**Background**

A start-up sells floor layout to factories. Its crews mark machine positions by hand, guided by a total station or laser tracker. It needs a small battery-driven robot on wheels that carries the surveyor's reflector to each planned point and marks the floor there. It wants 20 robots a year, with the first in users' hands this season.

**Goals**

- Put each mark within 1 mm of its measured position.
- From one stop, reach any point in a field of 150 x 150 mm, and points as close as 100 mm to a wall ahead.
- Work in aisles 700 mm wide, including at points beside its path.
- Drive at 0.4 m/s, climb a 5% ramp and stand still on it when stopped.
- Run for 4 hours at an average of 40 W. A battery change must not interrupt work.

**Constraints**

- At most 900 x 600 x 350 mm without the reflector, and at most 20 kg, since crews carry it up stairs.
- Pass over debris 10 mm high lying between its wheels.
- Carry a reflector with adapter of up to 1 kg on a 5/8-11 survey thread. Its centre stands 60 mm above its seat and must be seen over the robot's body from every side.
- Run on the crews' own 18 V, 5 Ah slide packs (113 x 75 x 62 mm).
- An emergency stop must take power from all drives even if one switching element sticks.
- Floors are dry concrete with grinding dust.
- Parts and shop work may cost 6,000 euros per robot. Tooling must pay for itself within the first year's units.

# The design

**What the aisle and the wall decide**

A robot at the size limit, 900 x 600 mm, sweeps a circle of 1,080 mm when it turns. In a 700 mm aisle it cannot turn, so two driven wheels and castors are out. Four steered wheels could move sideways, but they need eight motors. Four mecanum wheels do it with four, and that also suits the price.

The wall decides where the marker sits. In the middle of a body 600 mm wide it could get no closer than 300 mm. I put it on a boom ahead of the body. At full reach the nozzle is 58 mm behind the boom's front face.

Wheels on dusty concrete will not stop within 1 mm. The robot therefore parks near the point, the tracker measures the reflector, and a two-axis stage removes the remaining error. The reflector sits directly above the nozzle, so on a level floor its measured plan position is the mark's position. On a slope of 1% the two differ by 2 mm, so a two-axis tilt sensor under the front deck supplies the correction.

**A frame that needs no tooling**

A welded frame would need machining afterwards to line up four axles. I use sawn 30 x 60 mm slotted aluminium profile, 500 x 360 mm overall. The slots set the axle height through close 6.2 mm holes in the drive plates.

Each side of the frame is cut at both wheels to leave a 60 mm gap for a 52 mm gearbox, and a 4 mm laser-cut plate bridges the gap. Behind an uncut member the gearbox would sit 30 mm further in, and the wheel's lever would grow from 53 to 83 mm.

The front deck is 10 mm aluminium because it carries the stage; pockets lighten it. The rear deck carries only light fittings and is 2 mm sheet. The floor is 6 mm ABS, light and insulating under the circuit boards.

**Four wheels without suspension**

With the reflector the robot weighs 17 kg. On an uneven floor a rigid frame may stand on two wheels, so one may take 17 x 9.81 / 2 = 83 N, or 90 N with the stage fully to one side. The gearbox bearings are rated at 420 N radial and 200 N axial, but the load acts 53 mm out, beyond the shaft's end, so their life is to be tested. At the peak torque of 1.6 N m, roller thrust is 1.6 / 0.05 = 32 N.

The ramp takes 8 N, an acceleration of 0.5 m/s² another 9 N, and rolling drag, taken as 5%, 8 N. That makes 25 N. Four wheels at 1 N m on a 50 mm radius give 80 N. Each motor is a closed-loop NEMA 17 stepper with a 10:1 planetary gearbox.

A wheel has nine bought rubber rollers between two bent 5052 aluminium discs, with a turned acetal spacer and an aluminium hub. Laser and brake need no tool of their own at 80 discs of each hand a year.

**The stage and its overhang**

The cross slide is a size 20 profile rail with one long ball block, because it takes the boom's moment. Carriage and head come to an estimated 0.76 kg. With the reflector that is 17.3 N, at most 229 mm from the rail: 4.0 N m. The block has end wipers against dust.

A second steel rail with its block would put 1.2 kg on the moving side. A double round-rail aluminium profile is guide and beam in one, weighs about 0.5 kg with its four plain bearings, and runs dry. Its second moment of area is about 4,900 mm⁴. With 17.3 N at 194 mm from the saddle's edge it sags about 0.12 mm and tilts about 0.001 rad. At the reflector's height of 224 mm that tilt shifts the mark by 0.2 mm. It is repeatable, so it can be calibrated out.

The overhang does not tip the robot. The loaded carriage gives 5.2 N m about the front axle, and slide and boom about 1 N m more. The body, about 14 kg taken at the frame's middle, gives 22 N m.

Both axes use GT2 belts at 40 mm a turn. On the cross axis 3.1 kg moves; at 5 m/s² that takes 16 N of the 45 N available. On the boom 1.8 kg takes 9 N, plus a few newtons of bearing friction, out of 25 N. A full step is 0.2 mm, and the drivers microstep.

**Marking without dragging**

A pen wears and drags on rough concrete. A 0.3 mm ink jet does not touch the floor while marking, but it needs a known height. A small actuator moves the nozzle from 5 mm below the wheels' plane to 15 mm above it. It floats 5 mm on a spring of 2.2 to 4.2 N, within the actuator's 8 N. When the nozzle meets the floor, a microswitch is released and the nozzle backs off 2 mm to jet.

The head hangs on two 6 mm aluminium legs. Steel spacers keep the lower screws' pull off the nozzle's guide. Ink comes from a printed tank through a 25 micron filter and a small pump.

**Power, stop and leads**

Four hours at 40 W is 160 Wh, and one pack holds 90 Wh. Two packs stand in wells beside the hood. Each feeds the bus through its own fuse and diode, so either can be pulled while the other carries on.

The stop button has two break contacts, each feeding the coil of its own force-guided relay. The relays are in series in the motor supply, so one stuck relay does not keep the drives live.

The leads of boom and head and the ink tube run through a drag chain. Ink tube and head cable then hang in a free loop to the carriage.

**Shapes made without moulds**

Hood, wells, tank, brackets and marker body are printed in PA12. A mould for 20 hoods a year would not repay itself. Saddle and carriage plates are milled. Motors, cross rail, belts, rollers, pump, valve and computer are bought.

**Building and opening it**

The frame is screwed together first. Then come the drives, boards, tank and wells, then the decks with their fittings. Stage, boom and head follow, then hood, wheels and packs. Under the hood a 184 x 96 mm hatch through both decks opens the way to the controller's sockets and the pack fuses. The filler neck only dips into the tank's seal, so the rear deck lifts off without opening the ink line.

**Check against the brief**

- Mark within 1 mm: to be tested.
- Field: met, 200 x 166 mm.
- Distance to a wall ahead: met, 58 mm.
- 700 mm aisle: passage met, 528 mm wide and able to move sideways. Beside its path, with the robot straight, the nozzle reaches 186 mm from the aisle's middle, 86 mm by the wheels and 100 mm by the slide. With the robot turned by 20° and the carriage fully out it reaches about 280 mm, if the cable loop gives way at the wall. About the outer 70 mm on either side then stay out of reach: the buyer must say whether points lie there, and if so the cross slide must reach further. How far the cable loop swings out is to be tested.
- Speed: met, 0.5 m/s at 95 rpm.
- Ramp: the climb is met, 80 N against 25 N, but only with the carriage drawn back. At full reach the nozzle is 302 mm ahead of the front axle, where the ramp rises 15 mm, as high as the raised nozzle; drawn back, it is 136 mm ahead and the ramp rises 7 mm. Holding is missed: there is no brake, and each motor's detent must supply about 0.01 N m. Detent alone can't be trusted once the emergency stop has cut the power, as the robot could roll down into someone: before release each wheel motor must get a spring-applied brake that only the motor supply releases. The brakes' room, mass and current have to be worked out, the current against the run time.
- Run time: 180 Wh / 40 W = 4.5 h on paper; to be tested, as 40 W is an estimate.
- Battery change while working: met by the two separate feeds.
- Size: met, 773 x 528 x 175 mm over caps, screw heads and cable ties.
- Mass: met without the brakes. The design figure is 16 kg; the pieces together come nearer 17 kg, which leaves 3 kg of the 20 kg for the brakes and would raise the wheel loads above by about 6%, to 95 N. Whether the gearbox bearings carry that and the brakes' weight 53 mm out has to be worked out from the maker's moment rating before release.
- Debris: met, 14 mm under the floor plate and 15 mm under the raised nozzle.
- Reflector: thread and 1 kg load met, and so is the view from every side. The reflector's centre, at 224 mm, clears the hood at 160 mm. A 232 mm whip antenna would reach 316 mm and stand in the way in one narrow direction; the 50 mm stub ends at 134 mm, below the hood's top. Its radio range is to be tested.
- Slide packs: met, with bought docks.
- Emergency stop: provided for by two relays; to be tested.
- Dust: to be tested.
- Cost: not costed. Sawn profile, laser-cut plates, printed shapes and bought drives serve it. Parts, brakes and shop work must be priced against the 6,000 euros before release.
- First robot this season: not shown; delivery times and the work on the brakes have to be planned.

One change is not yet in the model: it still lacks the wheel motors' brakes.

The trade-offs I accept are a rigid frame that can lift a wheel, stage axes without encoders, and a long open cable loop.

design.py (build123d, millimetres) builds the pieces and their assembly, and ends with product, the parts list, where each made piece names the folder of its shop programs. Its other words: bodies: what moves as one, the first standing still; joins: how the copies of a body hold; joints: a tree, each at 0 in the pose drawn; stops: copies that meet at the end of a range; couples: gears, screws, belts and cables; rolls: how it runs on the floor; springs: their two ends; cables: drawn only; order: each copy with the way it comes from, and how far; show: about six seconds of the product at work; along: threaded on before the wire is fixed; slings: cloth or cord fast to two bodies; yearly: how many are made in a year; spec: the ratings, loads, sizes and flows of such a product; drives: what moves each axis; tools: tool points with their payload; unit: two parts of one bought reducer or screw; tolerances: datums, sizes and fits that matter, by piece. Part 1 of 4:

FILE: design.py
"""Mecanum layout marking robot. X runs along the boom (the front is -X), Y across, Z up from the floor."""
import math
from functools import cache

from build123d import *


# ---------------------------------------------------------------- threads and screws
PITCH = {2.5: 0.45, 3: 0.5, 4: 0.7, 5: 0.8, 6: 1.0}
CLEAR = {2.5: 2.7, 3: 3.4, 4: 4.5, 5: 5.5, 6: 6.6}
CAP_HEAD = {2.5: (4.5, 2), 3: (5.5, 2.5), 4: (7, 3), 5: (8.5, 4), 6: (10, 5)}  # ISO 4762: head, key
BUTTON_HEAD = {3: (5.7, 1.65, 2), 4: (7.6, 2.2, 2.5), 5: (9.5, 2.75, 3), 6: (10.5, 3.3, 4)}  # ISO 7380: head, height, key
SUNK_HEAD = {3: (6.72, 2), 4: (8.96, 2.5), 5: (11.2, 3)}  # ISO 10642: head, key
WASHER = {3: (3.2, 7, 0.5), 4: (4.3, 9, 0.8), 5: (5.3, 10, 1), 6: (6.4, 12, 1.6)}  # ISO 7089
LOCK_NUT = {3: (5.5, 2.4, 4), 5: (8, 4.7, 6.2)}  # ISO 10511: across flats, hexagon, overall
TAPPING_PILOT, LEAD_IN = 2.3, 0.5
HEAT_INSERT = (3, 4, 5)  # thread, hole, length
PIN_GRIP = 0.02  # a P7 hole is so much tighter than its m6 pin

# ---------------------------------------------------------------- frame
FRAME_L, FRAME_W, FRAME_Z = 500, 360, 20
MEMBER_W, MEMBER_H, MEMBER_R = 30, 60, 2
SLOT_PITCH, CORE_D = 30, 5
SLOT = [(3.1, 0), (3.1, 2.5), (8, 2.5), (8, 5.5), (4, 9.5)]  # half a T-slot: across, deep
MEMBER_VOID = [(4, 9.5), (8.5, 5), (13, 5)]  # a quarter of the middle chamber
CORNER_VOID, CORNER_VOID_AT = 3.4, (11.5, 26.5)
STRIP = [(2.6, 0.6), (2.65, 4.2), (3, 4.2), (3.5, 2.5), (3.18, 2.5), (3.1, 0)]  # half a cover strip; its legs spring against the slot's lips
NUT_SECTION, NUT_NOSE, NUT_L, NUT_BALL_X = [(6.5, 2.5), (6.5, 5.5), (4, 8)], [(3, 0.5), (3, 2.5)], 14, 5
AXLE_X, AXLE_Z = 160, FRAME_Z + MEMBER_H / 2
MOTOR_GAP = 60
FRAME_TOP = FRAME_Z + MEMBER_H
SIDE_Y, END_X = (FRAME_W - MEMBER_W) / 2, (FRAME_L - MEMBER_W) / 2
SIDE_L, CORNER_L, END_L = 2 * AXLE_X - MOTOR_GAP, FRAME_L / 2 - AXLE_X - MOTOR_GAP / 2, FRAME_W - 2 * MEMBER_W
SLOT_LEVELS = (-SLOT_PITCH / 2, SLOT_PITCH / 2)
CORNER_THREAD, KEY_HOLE = 20, 5.5
END_CAP_T, END_CAP_PEG = 3, 7

# ---------------------------------------------------------------- decks and bottom plate
FRONT_DECK_T, REAR_DECK_T, BOTTOM_T = 10, 2, 6
DECK_SPLIT, DECK_GAP = 28, 0.5
DECK_Z, REAR_Z = FRAME_TOP + FRONT_DECK_T, FRAME_TOP + REAR_DECK_T
FRONT_DECK_SCREWS = [(x, s * SIDE_Y) for x in (-END_X, -48, 3) for s in (-1, 1)]
REAR_SIDE_SCREWS = [(x, s * SIDE_Y) for x in (50, 208) for s in (-1, 1)]
REAR_END_SCREWS = [(END_X, s * 123) for s in (-1, 1)]
DECK_POCKETS = [(-215, -148, -145, -4), (-215, -148, 4, 145), (-140, -76, -145, -62), (-140, -76, 62, 100)]
DECK_POCKET_DEPTH, DECK_POCKET_R = 7, 7
DECK_CABLE_HOLES = [((-129.5, 42), 26), ((-86, 116), 15)]
GROMMET_WALL, GROMMET_LIP = 2, 1.5
HATCH, HATCH_R = (-102, 82, -48, 48), 6  # through both decks under the hood, over the controller and the packs' fuses
BOTTOM_INSET = 2
BOTTOM_BORE, BOTTOM_SEAT = 11, 3  # the screws' heads lie sunk on a flat floor
BOTTOM_SIDE_SCREWS = [(x, s * SIDE_Y) for x in (-220, -90, 0, 90, 220) for s in (-1, 1)]
BOTTOM_END_SCREWS = [(s * END_X, 0) for s in (-1, 1)]
VENTS = [(x + 10 * k, 0) for x in (-200, 160) for k in range(5)]
VENT_L, VENT_W = 50, 6
HANDLE_X, HANDLE_SPAN, HANDLE_RISE, HANDLE_D, HANDLE_R, HANDLE_THREAD = -104, 124, 33, 10, 17, 8
HANDLE_Y = (FRAME_W - HANDLE_D) / 2  # at the deck's edge, so that a driver passes the bar
HANDLE_FEET = [(x, s * HANDLE_Y) for s in (-1, 1) for x in (HANDLE_X, HANDLE_X + HANDLE_SPAN)]

# ---------------------------------------------------------------- wheel drives
DRIVE_PLATE, DRIVE_PLATE_R = (108, 58, 4), 3
DRIVE_PLATE_SCREWS = [(s * 43, z) for s in (-1, 1) for z in SLOT_LEVELS]
DRIVE_PLATE_HOLE = 2 * SLOT[0][0]  # as close as the slot, so that the screws set the axle's height
GEAR_RATIO, GEARBOX_D, GEARBOX_L, GEARBOX_PILOT, GEARBOX_CIRCLE, GEARBOX_THREAD = 10, 52, 48, (32, 3), 40, 8
DRIVE_PLATE_BORE = GEARBOX_PILOT[0] + 0.1
WHEEL_MOTOR_L, WHEEL_ROTOR_L, WHEEL_DRIVER_L, DRIVER_SOCKET = 40, 20, 14, 5
WHEEL_SHAFT_D, WHEEL_SHAFT_L, SHAFT_COLLAR, SHAFT_THREAD = 12, 29, (15, 5), 12
KEY, KEY_Z, KEY_SEAT, KEYWAY = (4, 20), 17, 2.5, 1.8  # DIN 6885 A
HUB_WASHER = (4.5, 18, 3)
WHEEL_D, WHEEL_W, WHEEL_Y = 100, 50, 233
WHEEL_BORE, DISC_BORE, BOLT_CIRCLE = 22, 25, 47.5
SPACER_D, SPACER_SPIGOT = 56, (DISC_BORE - 0.2, 1.8)  # a spigot centres each disc
HUB_FLANGE, HUB_BOSS_D, HUB_PILOT = (58, 8), 24, (WHEEL_BORE - 0.1, 4)  # diameter, length
DISC_T, DISC_BEND_R, TAB_ANGLE = 2, 2, 45
ROLLERS, ROLLER_D, ROLLER_END_D, ROLLER_L, SLEEVE_L, SLEEVE_D = 9, 19, 13, 45, 46, 6
ROLLER_CIRCLE = (WHEEL_D - ROLLER_D) / 2
TOOTH_SHOULDER, TAB_INNER, TAB_OUTER, TAB_TIP_R = (43.5, 1.5), 33.4, 46.2, 4  # along the roller's radius
NOTCH_R, NOTCH_AT = 1.1, 8
TAB_CORNER = (SLEEVE_L / 2 + DISC_T) / math.sin(math.radians(TAB_ANGLE)) - WHEEL_W / 2  # where the disc's face meets the tab's
TAB_SETBACK = (DISC_BEND_R + DISC_T) * math.tan(math.radians(TAB_ANGLE / 2))
BEND_START = TAB_CORNER - TAB_SETBACK
TAB_HOLE_AT = WHEEL_W / 2 / math.sin(math.radians(TAB_ANGLE)) - SLEEVE_L / 2 - DISC_T - TAB_SETBACK  # from the end of the bend
WHEELS = {"front left": (-1, -1, 1, 2.5), "rear left": (1, -1, -1, -6), "front right": (-1, 1, -1, 10), "rear right": (1, 1, 1, 20)}  # x, y, hand, angle

# ---------------------------------------------------------------- cross slide
RAIL_X, RAIL_L = -233.5, 300
RAIL = [(10, 0), (10, 4), (7.5, 7), (7.5, 12), (10, 14.5), (10, 18), (7, 21)]  # half of a size 20 profile rail
RAIL_HOLES, RAIL_SEAT = [60 * k for k in range(-2, 3)], 13
RAIL_RACES, RAIL_RACE_R, RAIL_RELIEF = [(10, 17.5), (10, 4.5)], 1.8, (9, 1.5)
BLOCK = [(20, 4.5), (31.5, 14), (31.5, 30)]
BLOCK_L, WIPER_L, WIPER_SEAT = 76, 10, 7.5
WIPER_HOLES = [(-21, 19), (21, 19)]
BLOCK_HOLES = [(a * 26.5, b * 20) for a in (-1, 1) for b in (-1, 1)]
CROSS_TRAVEL = 100
SADDLE = (70, BLOCK_L + 2 * WIPER_L, 10)
SADDLE_Z = DECK_Z + BLOCK[-1][1]
SADDLE_BORE, SADDLE_BORE_DEPTH = 11, 6.5
BOOM_SCREWS = [(a * 16, b * 7) for a in (-1, 1) for b in (-1, 1)]  # from the middle of the saddle
BOOM_DOWELS, DOWEL_D, DOWEL_L = [(-29, 0), (29, 0)], 4, 14
DOWEL_SEAT = DOWEL_D - PIN_GRIP
RAIL_DOWELS, RAIL_DOWEL_L, RAIL_DOWEL_RISE = [(RAIL_X + RAIL[0][0] + DOWEL_D / 2, y) for y in (-40, 140)], 12, 3.5  # the rail's datum edge is pushed against them
SADDLE_PIN_D, SADDLE_PIN_L, SADDLE_PIN_DROP = 2.5, 12, 3
SADDLE_PINS = [(BLOCK[-1][0] + SADDLE_PIN_D / 2, s * 33) for s in (-1, 1)]  # they lie against the block's datum side
NEMA17, NEMA17_PILOT, NEMA17_PITCH, STAGE_SHAFT_D, SHAFT_FLAT = 42.3, 22, 31, 5, 0.5
NEMA17_HOLES = [(a * NEMA17_PITCH / 2, b * NEMA17_PITCH / 2) for a in (-1, 1) for b in (-1, 1)]
CROSS_MOTOR_L, CROSS_SHAFT_L, BOOM_MOTOR_L, BOOM_SHAFT_L = 48, 24, 34, 18.5
PULLEY_TEETH, BELT_PITCH, BELT_W, BELT_BACK, BELT_TOOTH = 20, 2, 6, 0.65, 0.75  # GT2
BELT_PLAY, BELT_LEAD_IN = 0.15, 0.8  # in the slots that hold the belts' ends
PULLEY_D, PULLEY_HUB, PULLEY_FLANGE, PULLEY_L = 12.2, (16, 7.5), 1.5, 16
PULLEY_MID = (PULLEY_HUB[1] + PULLEY_L - PULLEY_FLANGE) / 2
IDLER_FLANGE, IDLER_W, IDLER_SLEEVE = (18, 0.9), 8.6, (8, 9)
CROSS_BELT_X, CROSS_BELT_Z, IDLER_Y, CROSS_MOTOR_Y, CROSS_MOTOR_X = -194, 117.5, -166, 158, -181
FORK_BASE, FORK_GAP, FORK_ARM, FORK_H = (-24, 24, -14, 16, 5), 11, (8.5, -10, 8), 39
FORK_SCREWS, FORK_SLOT = [(-19.5, -8), (19.5, -8)], 7.5
BRACKET_SCREWS, BRACKET_WEB = [(-31, 12), (21, 0)], 4  # from the motor's face
BUFFER_D, BUFFER_T, BOOM_BUFFER_T = 8, 2, 4.5
SLIDE_BUFFERS = [(-211.5, 112), (-216, 104)]  # x and z at the fork and at the motor bracket
STOP_Y = CROSS_TRAVEL + SADDLE[1] / 2 + BUFFER_T
SENSOR, SENSOR_HOLES = (42, 18, 18), [(34, -5), (34, 5)]
CROSS_SENSOR_AT, BOOM_SENSOR_AT = (-145, 113), (-244, -36)
CHAIN_X, CHAIN_W, CHAIN_H, CHAIN_R, CHAIN_WALL, CHAIN_PITCH = -129.5, 24, 14, 27, 1.5, 17
CHAIN_BEND_Y, CHAIN_LINKS, CHAIN_BAR = -119, (7, 5, 5), 9  # links on the deck, in the bend, on top
CHAIN_FIXED_Y, CHAIN_MOVING_Y = (CHAIN_BEND_Y + (n + 0.5) * CHAIN_PITCH for n in CHAIN_LINKS[::2])
CHAIN_SCREWS, CHAIN_GRIP = (-6, 6), 5
CHAIN_LANES = {"boom switch": (-7.5, 3), "boom motor": (-3.5, 4), "ink": (1, 4), "head": (6, 5)}  # place across the chain and diameter

# ---------------------------------------------------------------- boom and carriage
BOOM_Z, BOOM_TIP, BOOM_L = SADDLE_Z + SADDLE[2], -512, 320
BOOM_ROOT = BOOM_TIP + BOOM_L
BOOM_BASE, SHAFT_D, SHAFT_Y, SHAFT_Z, BOOM_NECK = (36, 5.5), 10, 20, 9, 4  # drylin W 10-40
BOOM_END_THREAD = 10
BOOM_IDLER_X = -500
BOOM_SLOT_L = 7
BOOM_MOTOR_X, BOOM_MOTOR_Z = -168, 127
BOOM_BELT_Z = BOOM_Z + BOOM_BASE[1] + WASHER[3][2] + IDLER_SLEEVE[1] / 2
BOOM_CAP, BOOM_CAP_R, BOOM_CAP_SEAT = (54, 24, 8), 7, 4
ROOT_PLATE_T, ROOT_LUG_T, ROOT_SHELF_T, ROOT_JAW = 4, 5, 9, (24, 44)
CARRIAGE_X, CARRIAGE_TRAVEL = -381, (-81, 85)
CARRIAGE, CARRIAGE_Z = (100, 73, 6), BOOM_Z + 18
CARRIAGE_HOLES = [(a * 43.5, b * 30) for a in (-1, 1) for b in (-1, 1)]
PILLOW_L, PILLOW_INNER, PILLOW_H = 29, 14, 16.5
CLAMP, CLAMP_SCREWS = (40, -11, 4.5, 11), [(-15, 0), (15, 0)]
TARGET_Z, TARGET_T = CARRIAGE_Z + CARRIAGE[2], 10
TARGET_WINDOW, TARGET_WINDOW_R, TARGET_NOTCH, TARGET_NOTCH_R = (58, 52), 5, (42, 46), 4.5
TARGET_W, TARGET_R, TARGET_SINK = 36, 4, 18
TARGET_THREAD, TARGET_PITCH = 15.875, 2.309  # 5/8-11 UNC survey thread
TARGET_LOCKS = (-10, 10)
TARGET_END_RELIEF, TARGET_STUD_ROOM = 9, 19
CHEEK_T = 3
CHEEK = [(23, -51), (23, -37), (35, -16), (50, -15), (50, 0), (21, 0), (15, -10)]  # half, from the top of the target frame
CHEEK_WINDOW, CHEEK_WINDOW_R = [(-7, -13), (-7, -40), (16, -26.5)], 3
CHEEK_TOP_X, CHEEK_THREAD = 34.5, 10
CHEEK_TOP = TARGET_Z + TARGET_T

# ---------------------------------------------------------------- marking head
LEG_T, LEG_GAP, LEG_W, LEG_SCREW_Z = 6, 19, 34, 118.5
LEG_LEVELS = (21, 26, 84, 112, 126)  # foot, its chamfer, start and end of the flare, top
LEG_CLAMPS, LEG_HOLE_D, MARKER_PIN_Z = [(-12.5, 31), (12.5, 31)], 3.2, 122.5
LEG_SPACER_D = 4.5  # a tube on each lower screw keeps its pull off the nozzle's guide
MARKER_LEVELS, MARKER_FRONT, MARKER_BACK = (23, 55, 68.5, 106, 126), -10, 18.5  # foot, square part, lift's housing, clamped part, top
MARKER_RELIEF, MARKER_EAR_D, MARKER_PLAY = 0.3, 7.5, 0.25  # along the guide the legs stand clear of the body
NOZZLE_D, NOZZLE_PLAY, NOZZLE_Z, NOZZLE_L = 12, 0.06, 9, 62
NOZZLE_BORE, NOZZLE_BORE_L, NOZZLE_PORT, NOZZLE_PORT_Z, NOZZLE_LEAD, NOZZLE_LEAD_Z = 9, 53, 8, 44, 3, 51
VALVE_RECESS, VALVE_TOP, VALVE_FLAT, VALVE_JET, INK_WAY = 1, 49, 3.5, 0.3, 1.2  # the sleeve's rim meets the floor first
FITTING_D, FITTING_L, FITTING_THREAD, TUBE_D, BARB_D = 7.8, 14, 3, 4, 3  # for a 4 x 2.5 tube
LIFT_TRAVEL, LIFT_STUD = (-14, 6), 6  # it reaches 5 under the wheels' plane
ACTUATOR, ACTUATOR_Z, ACTUATOR_ROD = (15, -5.5, 16, 37), NOZZLE_Z + NOZZLE_L + LIFT_TRAVEL[1], 6
ACTUATOR_TOP, FLOAT = ACTUATOR_Z + ACTUATOR[3], 5  # the lift gives way so far when the nozzle meets the floor
SPRING_D, SPRING_WIRE, SPRING_COILS, SPRING_FREE, SPRING_L, SPRING_Y = 7, 0.5, 5, 16, 10.5, 9  # 2.2 to 4.2 N
FLOOR_SWITCH, FLOOR_SWITCH_AT, FLOOR_SWITCH_Z = (12.8, 5.8, 6.5), (-4.1, 14), ACTUATOR_Z - 7  # it lies along Y, beside the valve's lead
VALVE_LEAD_WAY = (5.2, 7.5, 74)  # width, the grommet's reach and top of the way in which the valve's lead rises with lift and float
PLUG, PLUG_Y, PLUG_Z, PLUG_SCREW_Z = (16, 12, 31), -16, 58, 70
SOCKET, SOCKET_Z, SOCKET_TAIL, SOCKET_LEDGE, WIRE_ROOM = (16, 5, 12), 73.5, 2, 1.5, 3.5
LIFT_LEAD_WAY = (8, -8.5, 78.5, 110)  # width, front, foot and top of the way for the lift's flat lead
LIFT_LEAD_ROOM_Z, LIFT_LEAD_WALL, LIFT_LEAD_R = 87.5, 1.5, 4.1  # over the socket the way widens, and there the lead rolls
LEAD_GROOVE_X, LEAD_GROOVE_Z = 7.2, (71.5, 75.5)
ROOT_TIE, ROOT_TIE_Y = (-158, 156, 8), -38  # x, z, lean
TIE_HOOK = (3, 5, 5, 2)  # thickness, height, reach past the root tie and nose of the hook that anchors the loop
LOOP_TIES = [(-185, -98, 168, -12, 60), (-279, -157, 123, 35, 6), (-387, -95, 84, -8, -46)]  # x, y, z, lean, swing
LOOP_Y, TIE, TIE_HEAD = -55, (5.2, 5.6, 2.5, 0.7), (4.5, 3.5, 4)  # loop of cable and ink tube; a tie's span, bore, width and thickness

# ---------------------------------------------------------------- packs, hood and deck fittings
PACK_Y, PACK_Z, PACK_W, PACK_SEAM = 108, 27, 75, 0.8
PACK_SIDE = [(-60, 0), (-12, 0), (-12, 85), (2, 85), (2, 93), (-22, 113), (-47, 113), (-60, 99)]  # 18 V slide pack
PACK_RAIL, PACK_RAIL_Z = [(-12, 22), (-3, 22), (-3, 26), (2, 26)], 12
DOCK_BACK, DOCK_W, DOCK_H = 16, 76, 99
DOCK_SCREWS = [(y, z) for y in (-26, 26) for z in (20, 84)]
BLADES = (-12, 12)
WINDOW_FRONT, WINDOW_W, WINDOW_R = -68, 84, 4
WELL_PLAY, WELL_WALL, WELL_SEAT = 0.5, 2.5, 2
WELL_SCREWS = [(x, y) for x in (-55, -20) for y in (-29, 29)]
HOOD_W, HOOD_TOP, HOOD_WALL, HOOD_EDGE_R, HOOD_TAIL, HOOD_TAIL_Z = 118, 160, 3, 2.5, 247, 93
HOOD_SLOPE = (119, 197)  # where the rear slope leaves the roof and meets the tail
HOOD_NOSE = [(-113, 34, 114, 18), (-108, 46, 126, 27), (-94, 54, 138, 33), (-68, 57, 149, 34), (-22, 59, 160, 26), (20, 59.6, 169, 6)]  # x, half width, roof, edge radius
HOOD_NOSE_SCREWS, HOOD_SEAT = [(-84, s * 52) for s in (-1, 1)], 3
NICHE_W, NICHE_Z, NICHE_LEAN = 11, 104, 25  # over each nose screw; its back leans out from this height
NICHE_WAY = 6.5  # a narrow way runs on straight up, for screw and driver
HOOD_TAIL_SCREWS = [(END_X, s * 47) for s in (-1, 1)]
INSERT = [(DECK_SPLIT + DECK_GAP, REAR_Z), (110, REAR_Z), (110, 100), (46, 117), (DECK_SPLIT + DECK_GAP, 107)]
INSERT_SUNK, INSERT_LIP = 1.5, 4
SLOPE_ANGLE = math.degrees(math.atan2(HOOD_TOP - HOOD_TAIL_Z, HOOD_SLOPE[1] - HOOD_SLOPE[0]))
DISPLAY, DISPLAY_BACK, DISPLAY_SCREEN = (84, 108, 2.5), (68, 98, 12), (54, 95)
DISPLAY_TAPE, DISPLAY_PLAY = 1, 1
STOP_AT, STOP_HOLE = (91, -123), 22.5  # 22 mm push button
MAIN_AT, MAIN_D = (STOP_AT[0], -STOP_AT[1]), 16  # on/off switch
ANTENNA_AT, ANTENNA_HOLE, ANTENNA_L = (201, 114), 6.6, 50  # it ends below the hood's top, out of the reflector's view
SMA_D, SMA_PITCH = 6.35, 0.706  # SMA bulkhead, 1/4-36 UNS
FILLER_AT, FILLER_SEAL = (204, -125), (27, 1)
FILLER_GAP = 0.8 * FILLER_SEAL[1]  # the neck's step meets the deck when the seal is squeezed by a fifth
FILLER_HEAD, FILLER_THREAD, FILLER_BORE, FILLER_PITCH = (19, 5), (16, 10), 12, 1.5
FILLER_STEP, FILLER_FLATS, FILLER_PLAY = 17, 14, 0.2  # two flats key the neck in the deck
FILLER_SPIGOT, FILLER_WASHER, FILLER_NUT = (13.6, 19), (16.2, 22, 1), (20, 4)
TANK, TANK_WALL, TANK_END, TANK_MOUTH = (28, 120, 50), 2, 18, 17  # 120 ml
TANK_FEET, TANK_FOOT = [(-18.5, 55), (-18.5, 90)], 3
TANK_BOSS, TANK_OUTLET_Z = (12, 8), 7  # grit settles under the outlet
FILTER, FILTER_THREAD, BARB_L = (12, 16), 5, 7

# ---------------------------------------------------------------- electrics
BOARD_T, STANDOFF_H, STANDOFF_STUD, BOARD_EDGE = 1.6, 8, 6, 4.5
POWER_BOARD, POWER_AT = (120, 100), (95, 0)
CONTROL_BOARD, CONTROL_AT = (130, 100), (-35, 0)
BOARD_Z = FRAME_Z + STANDOFF_H
POWER_PLUGS = {"left pack": (-51, -30), "right pack": (-51, 30), "link": (-52, 0), "stop": (-19, -43), "main": (-33, 43), "computer": (-19, 43), "controller": (12, -43),
               "front left": (52, -28.5), "rear left": (52, -9.5), "rear right": (52, 9.5), "front right": (52, 28.5)}
CONTROL_PLUGS = {"head": (-59, 24), "boom motor": (-59, 2), "boom switch": (-59, -14), "cross motor": (-32, 44), "cross switch": (-16, 44),
                 "power": (58, -28), "link": (59, -5), "computer": (59, 16), "tilt": (59, 30), "pump": (44, 44)}
COMPUTER_AT, COMPUTER_POST, COMPUTER_POST_D, RADIO_AT = (138, 0), 8, 4.2, (24, -18)
COMPUTER_HOLES = [(a * 29, b * 24.5) for a in (-1, 1) for b in (-1, 1)]
TILT_AT, TILT_HOLES, TILT_FOOT, TILT_THREAD = (-114, -20), [(0, -19), (0, 19)], 3, 6
PUMP_AT, PUMP_HOLES, PUMP_FOOT = (197, 66), [(-17, 0), (17, 0)], 2

ON, UNDER = (Align.CENTER, Align.CENTER, Align.MIN), (Align.CENTER, Align.CENTER, Align.MAX)
CUT = Mode.SUBTRACT


# ================================================================ sketch and feature helpers
def both_sides(half):
    """An outline from its right half."""
    return half + [(-x, y) for x, y in reversed(half)]


def shifted(points, by):
    return [(x + by[0], y + by[1]) for x, y in points]


def polar(radius, angle):
    return radius * math.cos(math.radians(angle)), radius * math.sin(math.radians(angle))


def board_holes(size):
    return [(a * (size[0] / 2 - BOARD_EDGE), b * (size[1] / 2 - BOARD_EDGE)) for a in (-1, 1) for b in (-1, 1)]


def outline(points, plane=Plane.XY):
    with BuildSketch(plane) as sketch:
        with BuildLine():
            Polyline(points, close=True)
        make_face()
    return sketch.sketch


def panel(x0, x1, y0, y1, radius=0, plane=Plane.XY):
    with BuildSketch(plane) as sketch:
        with Locations(((x0 + x1) / 2, (y0 + y1) / 2)):
            RectangleRounded(x1 - x0, y1 - y0, radius) if radius else Rectangle(x1 - x0, y1 - y0)
    return sketch.sketch


def pad(x0, x1, y0, y1, z0, z1, radius=0, mode=Mode.ADD):
    """A rectangular boss or pocket between two levels."""
    extrude(panel(x0, x1, y0, y1, radius, Plane.XY.offset(z0)), z1 - z0, dir=(0, 0, 1), mode=mode)


def turned(points, mode=Mode.ADD):
    """A profile of (radius, z) revolved about Z."""
    revolve(outline(points, Plane.XZ), Axis.Z, mode=mode)


def facing(point, way=(0, 0, 1)):
    """A place whose Z points the given way: out of a hole, or from a screw's seat to its head."""
    return Plane(point, z_dir=way).location


def on_level(points, z, way=(0, 0, 1)):
    return [facing((x, y, z), way) for x, y in points]


def drilled(places, d, depth):
    with Locations(*places):
        Cylinder(d / 2, depth, align=UNDER, mode=CUT)


def tapped(places, size, depth):
    """A blind thread, drilled three pitches deeper."""
    drilled(places, size, depth)
    drilled(places, size - PITCH[size], depth + 3 * PITCH[size])


def countersunk(places, size, depth):
    drilled(places, CLEAR[size], depth)
    head = SUNK_HEAD[size][0] / 2
    with Locations(*places):
        Cone(size / 2, head, head - size / 2, align=UNDER, mode=CUT)


def hexagon(across, z0, z1, mode=Mode.ADD):
    with BuildSketch(Plane.XY.offset(z0)) as sketch:
        RegularPolygon(across / 2, 6, major_radius=False)
    extrude(sketch.sketch, z1 - z0, mode=mode)


# ================================================================ standard parts
def shank(d, length):
    return [(0, -length), (0.38 * d, -length), (d / 2, 0.12 * d - length)]


@cache
def make_cap_screw(d, length):
    head, key = CAP_HEAD[d]
    with BuildPart() as screw:
        turned([*shank(d, length), (d / 2, 0), (head / 2, 0), (head / 2, 0.9 * d), (0.45 * head, d), (0, d)])
        hexagon(key, 0.45 * d, d, CUT)
    return screw.part


@cache
def make_button_screw(d, length):
    head, high, key = BUTTON_HEAD[d]
    with BuildPart() as screw:
        with BuildSketch(Plane.XZ):
            with BuildLine():
                Polyline((0.65 * key, high), (0, high), *shank(d, length), (d / 2, 0), (head / 2, 0), (head / 2, 0.15 * high))
                RadiusArc((head / 2, 0.15 * high), (0.65 * key, high), -0.55 * head)
            make_face()
        revolve(axis=Axis.Z)
        hexagon(key, 0.35 * high, high, CUT)
    return screw.part


@cache
def make_sunk_screw(d, length):
    head, key = SUNK_HEAD[d]
    with BuildPart() as screw:
        turned([*shank(d, length), (d / 2, (d - head) / 2), (head / 2, 0), (0, 0)])
        hexagon(key, -0.44 * d, 0, CUT)
    return screw.part


@cache
def make_set_screw(d, length):
    with BuildPart() as screw:
        turned([*shank(d, length), (d / 2, 0), (0, 0)])
        hexagon(d / 2, -0.55 * d, 0, CUT)
    return screw.part


@cache
def make_tapping_screw(length):
    with BuildPart() as screw:
        turned([(0, -length), (0.3, -length), (1.45, 2.3 - length), (1.45, 0), (2.75, 0), (2.75, 1.4), (1.8, 2.4), (0, 2.4)])
        pad(-1.4, 1.4, -0.3, 0.3, 1.1, 2.4, mode=CUT)
        pad(-0.3, 0.3, -1.4, 1.4, 1.1, 2.4, mode=CUT)
    return screw.part


@cache
def make_ring(bore, outside, length):
    with BuildPart() as ring:
        Cylinder(outside / 2, length, align=ON)
        Hole(bore / 2)
    return ring.part


@cache
def make_nut(d, across, high, overall=0):
    with BuildPart() as nut:
        hexagon(across, 0, high)
        if overall:
            turned([(0, high), (0.47 * across, high), (0.4 * across, overall), (0, overall)])
        Hole(d / 2)
    return nut.part


@cache
def make_dowel(d, length):
    with BuildPart() as pin:
        Cylinder(d / 2, length, align=ON)
        chamfer(pin.edges().filter_by(GeomType.CIRCLE), d / 10)
    return pin.part


@cache
def make_heat_insert():
    d, hole, length = HEAT_INSERT
    with BuildPart() as insert:
        Cylinder(hole / 2, length, align=UNDER)
        Hole(d / 2)
    return insert.part


@cache
def make_buffer(thick):
    with BuildPart() as buffer:
        Cylinder(BUFFER_D / 2, thick, align=UNDER)
    return buffer.part


@cache
def make_standoff(d, high):
    with BuildPart() as post:
        hexagon(2 * d - 0.5, 0, high)
        Cylinder(d / 2, STANDOFF_STUD, align=UNDER)
        drilled([facing((0, 0, high))], d, high - 1)
    return post.part


@cache
def make_slot_nut(d):
    """Lies along X under a slotted face at z = 0. Its sprung ball bears on the slot's floor and keeps it where it is put."""
    half = NUT_NOSE + NUT_SECTION if d < 6 else NUT_SECTION
    with BuildPart() as nut:
        extrude(outline([(u, -deep) for u, deep in both_sides(half)], Plane.YZ), NUT_L / 2, both=True)
        with Locations((NUT_BALL_X, 0, -NUT_SECTION[-1][1])):
            Sphere(SLOT[-1][1] - NUT_SECTION[-1][1])
        Hole(d / 2)
    return nut.part


# ================================================================ frame
@cache
def member_section():
    faces = [Location((0, s * MEMBER_H / 2), 90 + 90 * s) for s in (-1, 1)]
    faces += [Location((s * MEMBER_W / 2, y), 90 * s) for s in (-1, 1) for y in SLOT_LEVELS]
    slot = outline(both_sides(SLOT))
    void = outline(both_sides(MEMBER_VOID + [(x, -y) for x, y in reversed(MEMBER_VOID)]))
    with BuildSketch() as section:
        RectangleRounded(MEMBER_W, MEMBER_H, MEMBER_R)
        with Locations(*faces):
            add(slot, mode=CUT)
        add(void, mode=CUT)
        with GridLocations(2 * CORNER_VOID_AT[0], 2 * CORNER_VOID_AT[1], 2, 2):
            Circle(CORNER_VOID / 2, mode=CUT)
        with Locations(*[(0, y) for y in SLOT_LEVELS]):
            Circle(CORE_D / 2, mode=CUT)
    return section.sketch


@cache
def make_side_member():
    with BuildPart() as member:
        extrude(member_section(), SIDE_L / 2, both=True)
    return member.part


CORNER_KEY_HOLES = [((MEMBER_W / 2, y, (CORNER_L - MEMBER_W) / 2), (1, 0, 0)) for y in SLOT_LEVELS]


@cache
def make_corner_member():
    with BuildPart() as member:
        extrude(member_section(), CORNER_L / 2, both=True)
        drilled([facing(*hole) for hole in CORNER_KEY_HOLES], KEY_HOLE, MEMBER_W)
    return member.part


END_THREADS = [((0, y, s * END_L / 2), (0, 0, s)) for y in SLOT_LEVELS for s in (-1, 1)]


@cache
def make_end_member():
    with BuildPart() as member:
        extrude(member_section(), END_L / 2, both=True)
        drilled([facing(*hole) for hole in END_THREADS], 6, CORNER_THREAD)
    return member.part


STRIP_OUTLINE = [(u, -deep) for u, deep in both_sides(STRIP)]
SHORT_STRIP_L = FRAME_L / 2 - AXLE_X - DRIVE_PLATE[0] / 2 - 0.5
SIDE_STRIP_L = 2 * AXLE_X - DRIVE_PLATE[0] - 1
END_STRIP_L = END_L - 1


def strip(length):
    with BuildPart() as cover:
        extrude(outline(STRIP_OUTLINE, Plane.YZ), length / 2, both=True)
    return cover.part


@cache
def make_short_strip():
    return strip(SHORT_STRIP_L)


@cache
def make_side_strip():
    return strip(SIDE_STRIP_L)


@cache
def make_end_strip():
    return strip(END_STRIP_L)


@cache
def make_end_cap():
    with BuildPart() as cap:
        pad(-MEMBER_W / 2, MEMBER_W / 2, -MEMBER_H / 2, MEMBER_H / 2, 0, END_CAP_T, MEMBER_R)
        chamfer(cap.edges().group_by(Axis.Z)[-1], 1)
        with Locations(*[(0, y) for y in SLOT_LEVELS]):
            Cylinder(CORE_D / 2 + 0.02, END_CAP_PEG, align=UNDER)
        for s in (-1, 1):
            pad(-CORE_D, CORE_D, *sorted(SLOT_LEVELS[1] + s * y for y in (0.8, CORE_D)), -END_CAP_PEG, 0, mode=CUT)  # one peg is a rib
    return cap.part


# ================================================================ decks
FORK_AT = (CROSS_BELT_X, IDLER_Y)
CROSS_MOTOR_AT = (CROSS_MOTOR_X, CROSS_MOTOR_Y)
FRONT_DECK_THREADS = {
    5: [(RAIL_X, y) for y in RAIL_HOLES],
    4: shifted(FORK_SCREWS, FORK_AT) + shifted(BRACKET_SCREWS, CROSS_MOTOR_AT),
    3: shifted(SENSOR_HOLES, CROSS_SENSOR_AT) + [(CHAIN_X + x, CHAIN_FIXED_Y) for x in CHAIN_SCREWS] + HOOD_NOSE_SCREWS,
}
TILT_SCREWS, COMPUTER_POSTS = shifted(TILT_HOLES, TILT_AT), shifted(COMPUTER_HOLES, COMPUTER_AT)


@cache
def front_deck_blank():
    hatch = panel(*HATCH, HATCH_R)
    with BuildSketch() as blank:
        with Locations(((DECK_SPLIT - FRAME_L / 2) / 2, 0)):
            RectangleRounded(DECK_SPLIT + FRAME_L / 2, FRAME_W, 1)
        with Locations(*[(WINDOW_FRONT, s * PACK_Y) for s in (-1, 1)]):
            RectangleRounded(FRAME_L, WINDOW_W, WINDOW_R, align=(Align.MIN, Align.CENTER), mode=CUT)
        add(hatch, mode=CUT)
        for at, d in DECK_CABLE_HOLES:
            with Locations(at):
                Circle(d / 2, mode=CUT)
    return blank.sketch


@cache
def make_front_deck():
    with BuildPart() as deck:
        extrude(front_deck_blank(), FRONT_DECK_T)
        for pocket in DECK_POCKETS:
            pad(*pocket, 0, DECK_POCKET_DEPTH, DECK_POCKET_R, CUT)
        drilled(on_level(FRONT_DECK_SCREWS, FRONT_DECK_T), CLEAR[5], FRONT_DECK_T)
        countersunk(on_level(HANDLE_FEET, 0, (0, 0, -1)), 4, FRONT_DECK_T)
        tapped(on_level(TILT_SCREWS, 0, (0, 0, -1)), 3, TILT_THREAD)
        drilled(on_level(RAIL_DOWELS, FRONT_DECK_T), DOWEL_SEAT, FRONT_DECK_T)
        for size, points in FRONT_DECK_THREADS.items():
            drilled(on_level(points, FRONT_DECK_T), size, FRONT_DECK_T)
    return deck.part


@cache
def rear_deck_blank():
    hatch = panel(*HATCH, HATCH_R)
    with BuildSketch() as keyed:
        Circle((FILLER_THREAD[0] + FILLER_PLAY) / 2)
        Rectangle(FILLER_FLATS + FILLER_PLAY, FILLER_HEAD[0], mode=Mode.INTERSECT)
    with BuildSketch() as blank:
        with Locations((DECK_SPLIT + DECK_GAP, 0)):
            RectangleRounded(FRAME_L / 2 - DECK_SPLIT - DECK_GAP, FRAME_W, 1, align=(Align.MIN, Align.CENTER))
        add(hatch, mode=CUT)
        with Locations(FILLER_AT):
            add(keyed.sketch, mode=CUT)
        with Locations(*COMPUTER_POSTS):
            Circle(COMPUTER_POST_D / 2, mode=CUT)
        with Locations(*REAR_SIDE_SCREWS, *REAR_END_SCREWS, *HOOD_TAIL_SCREWS):
            Circle(CLEAR[5] / 2, mode=CUT)
        for at, d in ((STOP_AT, STOP_HOLE), (ANTENNA_AT, ANTENNA_HOLE), (MAIN_AT, MAIN_D + 0.2)):
            with Locations(at):
                Circle(d / 2, mode=CUT)
    return blank.sketch


@cache
def make_rear_deck():
    with BuildPart() as deck:
        extrude(rear_deck_blank(), REAR_DECK_T)
    return deck.part


BOARD_POSTS = shifted(board_holes(POWER_BOARD), POWER_AT) + shifted(board_holes(CONTROL_BOARD), CONTROL_AT)
WELL_FEET = [p for s in (-1, 1) for p in shifted(WELL_SCREWS, (0, s * PACK_Y))]
PUMP_SCREWS, TANK_SCREWS = shifted(PUMP_HOLES, PUMP_AT), shifted(TANK_FEET, FILLER_AT)
BOTTOM_INSERTS = BOARD_POSTS + PUMP_SCREWS + TANK_SCREWS + WELL_FEET


@cache
def bottom_blank():
    with BuildSketch() as blank:
        RectangleRounded(FRAME_L - 2 * BOTTOM_INSET, FRAME_W - 2 * BOTTOM_INSET, 3)
        with Locations(*VENTS):
            SlotOverall(VENT_L, VENT_W, rotation=90, mode=CUT)
    return blank.sketch


@cache
def make_bottom_plate():
    with BuildPart() as plate:
        extrude(bottom_blank(), BOTTOM_T)
        with Locations(*on_level(BOTTOM_SIDE_SCREWS + BOTTOM_END_SCREWS, 0, (0, 0, -1))):
            CounterBoreHole(CLEAR[5] / 2, BOTTOM_BORE / 2, BOTTOM_T - BOTTOM_SEAT)
        drilled(on_level(BOTTOM_INSERTS, BOTTOM_T), HEAT_INSERT[1], BOTTOM_T)
    return plate.part


@cache
def make_grommet(hole, thick):
    """Lines a hole in a wall whose underside is z = 0."""
    bore, r, rim, top = hole / 2 - GROMMET_WALL, hole / 2, hole / 2 + GROMMET_LIP, thick + GROMMET_LIP
    with BuildPart() as grommet:
        turned([(bore, -GROMMET_LIP), (r - 0.5, -GROMMET_LIP), (r + 0.6, 0), (r, 0), (r, thick), (rim, thick), (rim - 0.5, top), (bore + 1, top), (bore, top - 1)])
    return grommet.part


@cache
def make_handle():
    with BuildPart() as handle:
        with BuildLine(Plane.XZ):
            FilletPolyline((0, 0), (0, HANDLE_RISE), (HANDLE_SPAN, HANDLE_RISE), (HANDLE_SPAN, 0), radius=HANDLE_R)
        with BuildSketch():
            Circle(HANDLE_D / 2)
        sweep()
        tapped(on_level([(0, 0), (HANDLE_SPAN, 0)], 0, (0, 0, -1)), 4, HANDLE_THREAD)
    return handle.part


# ================================================================ motors, pulleys and belts
def motor_shaft(d, length, motor_length, rotor_d):
    """Shaft with its flat toward +X, and the rotor between the motor's two ball bearings."""
    with BuildPart() as rotor:
        turned([(0, length), (d / 2 - 0.4, length), (d / 2, length - 0.4), (d / 2, -9), (rotor_d / 2, -9), (rotor_d / 2, 9 - motor_length),
                (d / 2, 9 - motor_length), (d / 2, 1 - motor_length), (0, 1 - motor_length)])
        pad(d / 2 - SHAFT_FLAT, d, -d, d, 3, length, mode=CUT)
    return rotor.part


def pilot(d, high):
    turned([(0, 0), (d / 2, 0), (d / 2, high - LEAD_IN), (d / 2 - LEAD_IN, high), (0, high)])


def motor_room(d, motor_length, rotor_d):
    turned([(0, 3), (d / 2 + 0.03, 3), (d / 2 + 0.03, -8.5), (rotor_d / 2 + 0.2, -8.5), (rotor_d / 2 + 0.2, 8.5 - motor_length),
            (d / 2 + 0.03, 8.5 - motor_length), (d / 2 + 0.03, -motor_length), (0, -motor_length)], CUT)


def nema17_section(corner, z):
    half = NEMA17 / 2
    return outline(both_sides([(half - corner, -half), (half, corner - half), (half, half - corner), (half - corner, half)]), Plane.XY.offset(z))


def stepper(length, stage=True):
    """A stage motor has a socket for its lead and free threads in its face."""
    half = NEMA17 / 2
    with BuildPart() as motor:
        for z0, z1, corner in ((-length, 10 - length, 3), (10 - length, -9, 5.5), (-9, 0, 3)):
            extrude(nema17_section(corner, z0), z1 - z0)
        pilot(NEMA17_PILOT, 2)
        if stage:
            pad(-8, 8, -half - 4, -half, 1 - length, 7 - length)
            drilled(on_level(NEMA17_HOLES, 0), 3, 6)
        motor_room(STAGE_SHAFT_D, length, 26)
    return motor.part


@cache
def make_wheel_motor():
    return stepper(WHEEL_MOTOR_L, stage=False)


@cache
def make_wheel_rotor():
    return motor_shaft(STAGE_SHAFT_D, WHEEL_ROTOR_L, WHEEL_MOTOR_L, 26)


@cache
def make_wheel_driver():
    """Closed-loop driver and magnetic encoder on the motor's back, with its socket toward +X."""
    with BuildPart() as driver:
        extrude(nema17_section(3, -WHEEL_DRIVER_L), WHEEL_DRIVER_L)
        pad(NEMA17 / 2, NEMA17 / 2 + DRIVER_SOCKET, -8, 8, 3 - WHEEL_DRIVER_L, -3)
    return driver.part


GEARBOX_HOLES = [polar(GEARBOX_CIRCLE / 2, 45 + 90 * k) for k in range(4)]
CARRIER_R, CARRIER_Z = 20, (-38, -22)


@cache
def make_wheel_gearbox():
    """Its face lies at z = 0. Two ball bearings in its front carry the wheel."""
    journal, room, (low, high) = SHAFT_COLLAR[0] / 2 + 0.03, CARRIER_R + 0.5, CARRIER_Z
    with BuildPart() as housing:
        Cylinder(GEARBOX_D / 2, GEARBOX_L, align=UNDER)
        chamfer(housing.edges().filter_by(GeomType.CIRCLE), LEAD_IN)
        extrude(nema17_section(3, -GEARBOX_L), 8)
        pilot(*GEARBOX_PILOT)
        turned([(0, GEARBOX_PILOT[1]), (journal, GEARBOX_PILOT[1]), (journal, high + 0.5), (room, high + 0.5), (room, low - 0.5),
                (NEMA17_PILOT / 2, low - 0.5), (NEMA17_PILOT / 2, -GEARBOX_L), (0, -GEARBOX_L)], CUT)
        drilled(on_level(GEARBOX_HOLES, 0), 5, GEARBOX_THREAD)
    return housing.part


def key_outline():
    with BuildSketch(Plane.YZ.offset(WHEEL_SHAFT_D / 2 - KEY_SEAT)) as sketch:
        with Locations((0, KEY_Z)):
            SlotOverall(KEY[1], KEY[0], rotation=90)
    return sketch.sketch


@cache
def make_wheel_shaft():
    """The gearbox's planet carrier and output shaft, with a collar for the hub, a key seat and a thread in its end."""
    r, (collar, seat), (low, high) = WHEEL_SHAFT_D / 2 - 0.01, SHAFT_COLLAR, CARRIER_Z
    sun, tip = STAGE_SHAFT_D / 2 + 0.5, WHEEL_ROTOR_L + 1 - GEARBOX_L  # the teeth are left out
    with BuildPart() as shaft:
        turned([(0, WHEEL_SHAFT_L), (r - LEAD_IN, WHEEL_SHAFT_L), (r, WHEEL_SHAFT_L - LEAD_IN), (r, seat), (collar / 2, seat), (collar / 2, high),
                (CARRIER_R, high), (CARRIER_R, low), (sun, low), (sun, tip), (0, tip)])
        extrude(key_outline(), KEY[0], mode=CUT)
        drilled([facing((0, 0, WHEEL_SHAFT_L))], 4, SHAFT_THREAD)
    return shaft.part


@cache
def make_wheel_key():
    with BuildPart() as key:
        extrude(key_outline(), KEY[0])
    return key.part


@cache
def make_cross_motor():
    return stepper(CROSS_MOTOR_L)


@cache
def make_boom_motor():
    return stepper(BOOM_MOTOR_L)


@cache
def make_cross_rotor():
    return motor_shaft(STAGE_SHAFT_D, CROSS_SHAFT_L, CROSS_MOTOR_L, 26)


@cache
def make_boom_rotor():
    return motor_shaft(STAGE_SHAFT_D, BOOM_SHAFT_L, BOOM_MOTOR_L, 26)


@cache
def make_pulley():
    (hub, hub_l), top = PULLEY_HUB, PULLEY_L - PULLEY_FLANGE
    with BuildPart() as pulley:
        turned([(0, 0), (hub / 2, 0), (hub / 2, hub_l), (PULLEY_D / 2, hub_l), (PULLEY_D / 2, top), (hub / 2, top), (hub / 2, PULLEY_L), (0, PULLEY_L)])
        with BuildSketch(Plane.XY.offset(hub_l)):
            with PolarLocations(PULLEY_D / 2 - 0.2, PULLEY_TEETH):
                Circle(BELT_TOOTH - 0.2)
        extrude(amount=top - hub_l, mode=CUT)
        Hole(STAGE_SHAFT_D / 2)
        drilled([facing((hub / 2, 0, hub_l / 2), (1, 0, 0))], 3, hub / 2)
    return pulley.part


@cache
def make_idler():
    (flange, thick), half = IDLER_FLANGE, IDLER_W / 2
    side = [(IDLER_SLEEVE[0] / 2 + 0.03, half), (flange / 2, half), (flange / 2, half - thick), (PULLEY_D / 2, half - thick)]
    with BuildPart() as idler:
        turned(side + [(r, -z) for r, z in reversed(side)])
    return idler.part


@cache
def make_sleeve(bore, outside, length):
    """The inner rings and spacer of a bought roller or idler."""
    with BuildPart() as sleeve:
        Cylinder(outside / 2, length)
        Hole(bore / 2)
    return sleeve.part


def belt_teeth(length, side):
    """Tooth outline along one straight run, from its middle."""
    count, root = int(length / 2 / BELT_PITCH), side * PULLEY_D / 2
    tip = root - side * BELT_TOOTH
    return [(BELT_PITCH * k + x, y) for k in range(-count, count + 1) for x, y in ((-0.55, root), (-0.3, tip), (0.3, tip), (0.55, root))]


@cache
def make_belt(span):
    r = PULLEY_D / 2
    with BuildPart() as belt:
        with BuildSketch():
            SlotCenterToCenter(span, PULLEY_D + 2 * BELT_BACK)
            with BuildLine():
                for side in (-1, 1):
                    Polyline((-span / 2, side * r), *belt_teeth(span - 10, side), (span / 2, side * r))
                    ThreePointArc((side * span / 2, r), (side * (span / 2 + r), 0), (side * span / 2, -r))
            make_face(mode=CUT)
        extrude(amount=BELT_W / 2, both=True)
    return belt.part


def belt_slot(mouth, depth, length, side, start=0):
    """Cuts the toothed slot that holds a belt's ends, with a lead-in at its mouth."""
    root, x0, x1 = side * PULLEY_D / 2, start - length / 2, start + length / 2
    back, tip = root + side * (BELT_BACK + BELT_PLAY), root - side * (BELT_TOOTH + BELT_PLAY)
    ribs = [(x0 + BELT_PITCH * (k + 0.5) + x, y) for k in range(length // BELT_PITCH)
            for x, y in ((-0.6, tip), (-0.35, root - side * 0.05), (0.35, root - side * 0.05), (0.6, tip))]
    extrude(outline([(x0, back), (x0, tip), *ribs, (x1, tip), (x1, back)], mouth), depth, dir=mouth.z_dir, mode=CUT)
    low, high = sorted((back, tip))
    loft([panel(x0, x1, low - flare, high + flare, plane=mouth.offset(BELT_LEAD_IN - flare)) for flare in (BELT_LEAD_IN, 0)], mode=CUT)

# ================================================================ wheels
@cache
def drive_plate_blank():
    return panel(-DRIVE_PLATE[0] / 2, DRIVE_PLATE[0] / 2, -DRIVE_PLATE[1] / 2, DRIVE_PLATE[1] / 2, DRIVE_PLATE_R)


@cache
def make_drive_plate():
    thick = DRIVE_PLATE[2]
    with BuildPart() as plate:
        extrude(drive_plate_blank(), thick)
        Hole(DRIVE_PLATE_BORE / 2)  # the gearbox's pilot
        drilled(on_level(DRIVE_PLATE_SCREWS, thick), DRIVE_PLATE_HOLE, thick)
        drilled(on_level(GEARBOX_HOLES, thick), CLEAR[5], thick)
    return plate.part


WHEEL_HOLES = [polar(BOLT_CIRCLE / 2, 60 * k) for k in range(6)]
WHEEL_BOLTS = WHEEL_HOLES[::2]


@cache
def disc_web():
    """The flat middle of a disc, as far as the bends."""
    with BuildSketch() as web:
        with BuildLine():
            for k in range(ROLLERS):
                spot = lambda r, t, n=k: Vector(r, t).rotate(Axis.Z, 360 * n / ROLLERS)
                Polyline(spot(*TOOTH_SHOULDER), spot(TAB_OUTER, BEND_START), spot(TAB_INNER, BEND_START), spot(TAB_INNER, NOTCH_AT))
                ThreePointArc(spot(TAB_INNER, NOTCH_AT), spot(TAB_INNER - NOTCH_R, NOTCH_AT - NOTCH_R), spot(TAB_INNER - 2 * NOTCH_R, NOTCH_AT))
                Line(spot(TAB_INNER - 2 * NOTCH_R, NOTCH_AT), spot(*TOOTH_SHOULDER, k + 1))
        make_face()
        Circle(DISC_BORE / 2, mode=CUT)
        with Locations(*WHEEL_HOLES):
            Circle(CLEAR[5] / 2, mode=CUT)
    return web.sketch


@cache
def disc_tab():
    """A tab from the end of its bend."""
    x, y = polar(TAB_TIP_R, 15)
    with BuildSketch() as tab:
        with BuildLine():
            Polyline((ROLLER_CIRCLE - x, TAB_HOLE_AT + y), (TAB_INNER, 0), (TAB_OUTER, 0), (ROLLER_CIRCLE + x, TAB_HOLE_AT + y))
            ThreePointArc((ROLLER_CIRCLE + x, TAB_HOLE_AT + y), (ROLLER_CIRCLE, TAB_HOLE_AT + TAB_TIP_R), (ROLLER_CIRCLE - x, TAB_HOLE_AT + y))
        make_face()
        with Locations((ROLLER_CIRCLE, TAB_HOLE_AT)):
            Circle(CLEAR[3] / 2, mode=CUT)
    return tab.sketch


@cache
def make_right_disc():
    """The outer face lies at z = 0; the tabs point anticlockwise and bend down."""
    hinge = Axis((0, BEND_START, -DISC_T - DISC_BEND_R), (-1, 0, 0))
    root = panel(TAB_INNER, TAB_OUTER, -DISC_T, 0, plane=Plane.XZ.offset(-BEND_START))
    leaf = (Pos(0, BEND_START) * disc_tab()).rotate(hinge, TAB_ANGLE)
    with BuildPart() as tab:
        revolve(root, hinge, TAB_ANGLE)
        extrude(leaf, DISC_T, dir=Vector(0, 0, -1).rotate(Axis.X, -TAB_ANGLE))
    with BuildPart() as disc:
        extrude(disc_web(), DISC_T, dir=(0, 0, -1))
        with PolarLocations(0, ROLLERS):
            add(tab.part)
    return disc.part


@cache
def make_left_disc():
    right = make_right_disc()
    with BuildPart() as disc:
        add(mirror(right, Plane.XZ, mode=Mode.PRIVATE))
    return disc.part


SPACER_L = WHEEL_W - 2 * DISC_T
SPACER_END = [(SPACER_SPIGOT[0] / 2 - 0.3, -SPACER_SPIGOT[1]), (SPACER_SPIGOT[0] / 2, 0.3 - SPACER_SPIGOT[1]), (SPACER_SPIGOT[0] / 2, 0),
              (SPACER_D / 2 - LEAD_IN, 0), (SPACER_D / 2, LEAD_IN)]


@cache
def make_wheel_spacer():
    end = [(WHEEL_BORE / 2, -SPACER_SPIGOT[1]), *SPACER_END]
    with BuildPart() as spacer:
        turned(end + [(r, SPACER_L - z) for r, z in reversed(end)])
        drilled(on_level(WHEEL_BOLTS, SPACER_L), CLEAR[5], SPACER_L)
    return spacer.part


HUB_END = FRAME_W / 2 + SHAFT_COLLAR[1] - (WHEEL_Y - WHEEL_W / 2)
HUB_PILOT_SIDE = [(HUB_PILOT[0] / 2 - 0.5, HUB_PILOT[1]), (HUB_PILOT[0] / 2, HUB_PILOT[1] - 0.5), (HUB_PILOT[0] / 2, 0),
                  (HUB_FLANGE[0] / 2 - 0.5, 0), (HUB_FLANGE[0] / 2, -0.5), (HUB_FLANGE[0] / 2, -HUB_FLANGE[1])]
HUB_BOSS_SIDE = [(HUB_BOSS_D / 2, -HUB_FLANGE[1]), (HUB_BOSS_D / 2, HUB_END + 0.5), (HUB_BOSS_D / 2 - 0.5, HUB_END)]


@cache
def make_wheel_hub():
    """The screw in the shaft's end draws it against the shaft's collar; the key drives it."""
    with BuildPart() as hub:
        turned([(0, HUB_PILOT[1]), *HUB_PILOT_SIDE, *HUB_BOSS_SIDE, (0, HUB_END)])
        with Locations(facing((0, 0, HUB_END), (0, 0, -1))):
            CounterSinkHole(WHEEL_SHAFT_D / 2, WHEEL_SHAFT_D / 2 + LEAD_IN, counter_sink_angle=90)
        pad(0, WHEEL_SHAFT_D / 2 + KEYWAY, -KEY[0] / 2, KEY[0] / 2, HUB_END, HUB_PILOT[1], mode=CUT)
        drilled(on_level(WHEEL_BOLTS, 0), 5, HUB_FLANGE[1])
    return hub.part


@cache
def make_roller():
    half, bore = ROLLER_L / 2, SLEEVE_D / 2 + 0.03
    with BuildPart() as roller:
        with BuildSketch(Plane.XZ):
            with BuildLine():
                Polyline((ROLLER_END_D / 2, half), (bore, half), (bore, -half), (ROLLER_END_D / 2, -half))
                ThreePointArc((ROLLER_END_D / 2, -half), (ROLLER_D / 2, 0), (ROLLER_END_D / 2, half))
            make_face()
        revolve(axis=Axis.Z)
    return roller.part


# ================================================================ cross slide
@cache
def make_cross_rail():
    top = RAIL[-1][1]
    with BuildPart() as rail:
        extrude(outline(both_sides(RAIL), Plane.XZ), RAIL_L / 2, both=True)
        with BuildSketch(Plane.XZ):
            with Locations(*both_sides(RAIL_RACES)):
                Circle(RAIL_RACE_R)
            Rectangle(*RAIL_RELIEF, align=(Align.CENTER, Align.MIN))
        extrude(amount=RAIL_L / 2, both=True, mode=CUT)
        with Locations(*[(0, y, top) for y in RAIL_HOLES]):
            CounterBoreHole(3, 4.75, top - RAIL_SEAT)
    return rail.part


def block_section(inset):
    return outline(both_sides([(x - inset, z - inset * (z > 20)) for x, z in BLOCK]), Plane.XZ), outline(both_sides([(x + 0.04, z + 0.04 * (z > 15)) for x, z in RAIL]), Plane.XZ)


@cache
def make_cross_block():
    outside, inside = block_section(0)
    with BuildPart() as block:
        extrude(outside, BLOCK_L / 2, both=True)
        extrude(inside, BLOCK_L / 2, both=True, mode=CUT)
        drilled(on_level(BLOCK_HOLES, BLOCK[-1][1]), 6, 11)
        drilled([facing((x, s * BLOCK_L / 2, z), (0, s, 0)) for x, z in WIPER_HOLES for s in (-1, 1)], 3, 6)
    return block.part


@cache
def make_block_wiper():
    outside, inside = block_section(0.5)
    with BuildPart() as wiper:
        extrude(outside, WIPER_L, dir=(0, 1, 0))
        extrude(inside, WIPER_L, dir=(0, 1, 0), mode=CUT)
        with Locations(*[facing((x, WIPER_L, z), (0, 1, 0)) for x, z in WIPER_HOLES]):
            CounterBoreHole(CLEAR[3] / 2, 3.2, WIPER_L - WIPER_SEAT)
        drilled([facing((x, WIPER_L, z), (0, 1, 0)) for x, z in ((-16, 9), (16, 9), (0, 25.5))], 4, 2)  # grease ports
    return wiper.part


SADDLE_SENSOR_HOLES = shifted(SENSOR_HOLES, (BOOM_SENSOR_AT[0] - RAIL_X, BOOM_SENSOR_AT[1]))


@cache
def saddle_blank():
    return panel(-SADDLE[0] / 2, SADDLE[0] / 2, -SADDLE[1] / 2, SADDLE[1] / 2, 1)


@cache
def make_saddle():
    thick = SADDLE[2]
    with BuildPart() as saddle:
        extrude(saddle_blank(), thick)
        with Locations(*on_level(BLOCK_HOLES, thick)):
            CounterBoreHole(CLEAR[6] / 2, SADDLE_BORE / 2, SADDLE_BORE_DEPTH)
        drilled(on_level(BOOM_SCREWS, thick), 5, thick)
        drilled(on_level(BOOM_DOWELS, thick), DOWEL_SEAT, thick)
        drilled(on_level(SADDLE_PINS, thick), SADDLE_PIN_D - PIN_GRIP, thick)
        drilled(on_level(SADDLE_SENSOR_HOLES, thick), 3, thick)
    return saddle.part


@cache
def make_idler_fork():
    """Its origin lies on the deck under the idler. The slots tension the belt; the wing stops the block."""
    x0, x1, y0, y1, base = FORK_BASE
    arm, front, back = FORK_ARM
    with BuildPart() as fork:
        pad(x0, x1, y0, y1, 0, base, 1.5)
        for s in (-1, 1):
            pad(*sorted((s * FORK_GAP / 2, s * (FORK_GAP / 2 + arm))), front, back, base, FORK_H, 1)
        pad(x0 + 1.5, -FORK_GAP / 2, back - 2, -STOP_Y - IDLER_Y, base, FORK_H - 2, 1)
        drilled([facing((x1, 0, CROSS_BELT_Z - DECK_Z), (1, 0, 0))], CLEAR[5], x1 - x0)
        with BuildSketch():
            with Locations(*FORK_SCREWS):
                SlotOverall(FORK_SLOT, CLEAR[4], rotation=90)
        extrude(amount=base, mode=CUT)
    return fork.part


CROSS_MOTOR_SCREWS = [(y, z) for y, z in NEMA17_HOLES if y > 0 or z < 0]


@cache
def make_motor_bracket():
    """Its origin lies on the deck under the motor's face."""
    axis, stop = CROSS_BELT_Z - DECK_Z, STOP_Y - CROSS_MOTOR_Y
    with BuildPart() as bracket:
        pad(-40, 30, stop, 22, 0, 5, 2)
        pad(-BRACKET_WEB, 0, -21, 22, 0, axis - 9)
        pad(-14, 0, 9.5, 20, 0, axis + 20)
        pad(-40, -30, stop, stop + 8, 0, 19, 1)
        drilled([facing((0, 0, axis), (1, 0, 0))], NEMA17_PILOT + 0.3, BRACKET_WEB)  # NEMA 17 pilot
        seats = [facing((-BRACKET_WEB, y, axis + z), (-1, 0, 0)) for y, z in CROSS_MOTOR_SCREWS]
        drilled(seats, CLEAR[3], BRACKET_WEB)
        with Locations(*seats):
            Cylinder(3.2, 10, align=ON, mode=CUT)
        countersunk(on_level(BRACKET_SCREWS, 5), 4, 5)
    return bracket.part


@cache
def make_home_sensor():
    """Its sensing face lies at x = 0."""
    length, width, high = SENSOR
    with BuildPart() as sensor:
        pad(0, length, -width / 2, width / 2, 0, high, 1)
        drilled(on_level(SENSOR_HOLES, high), 3.2, high)
    return sensor.part
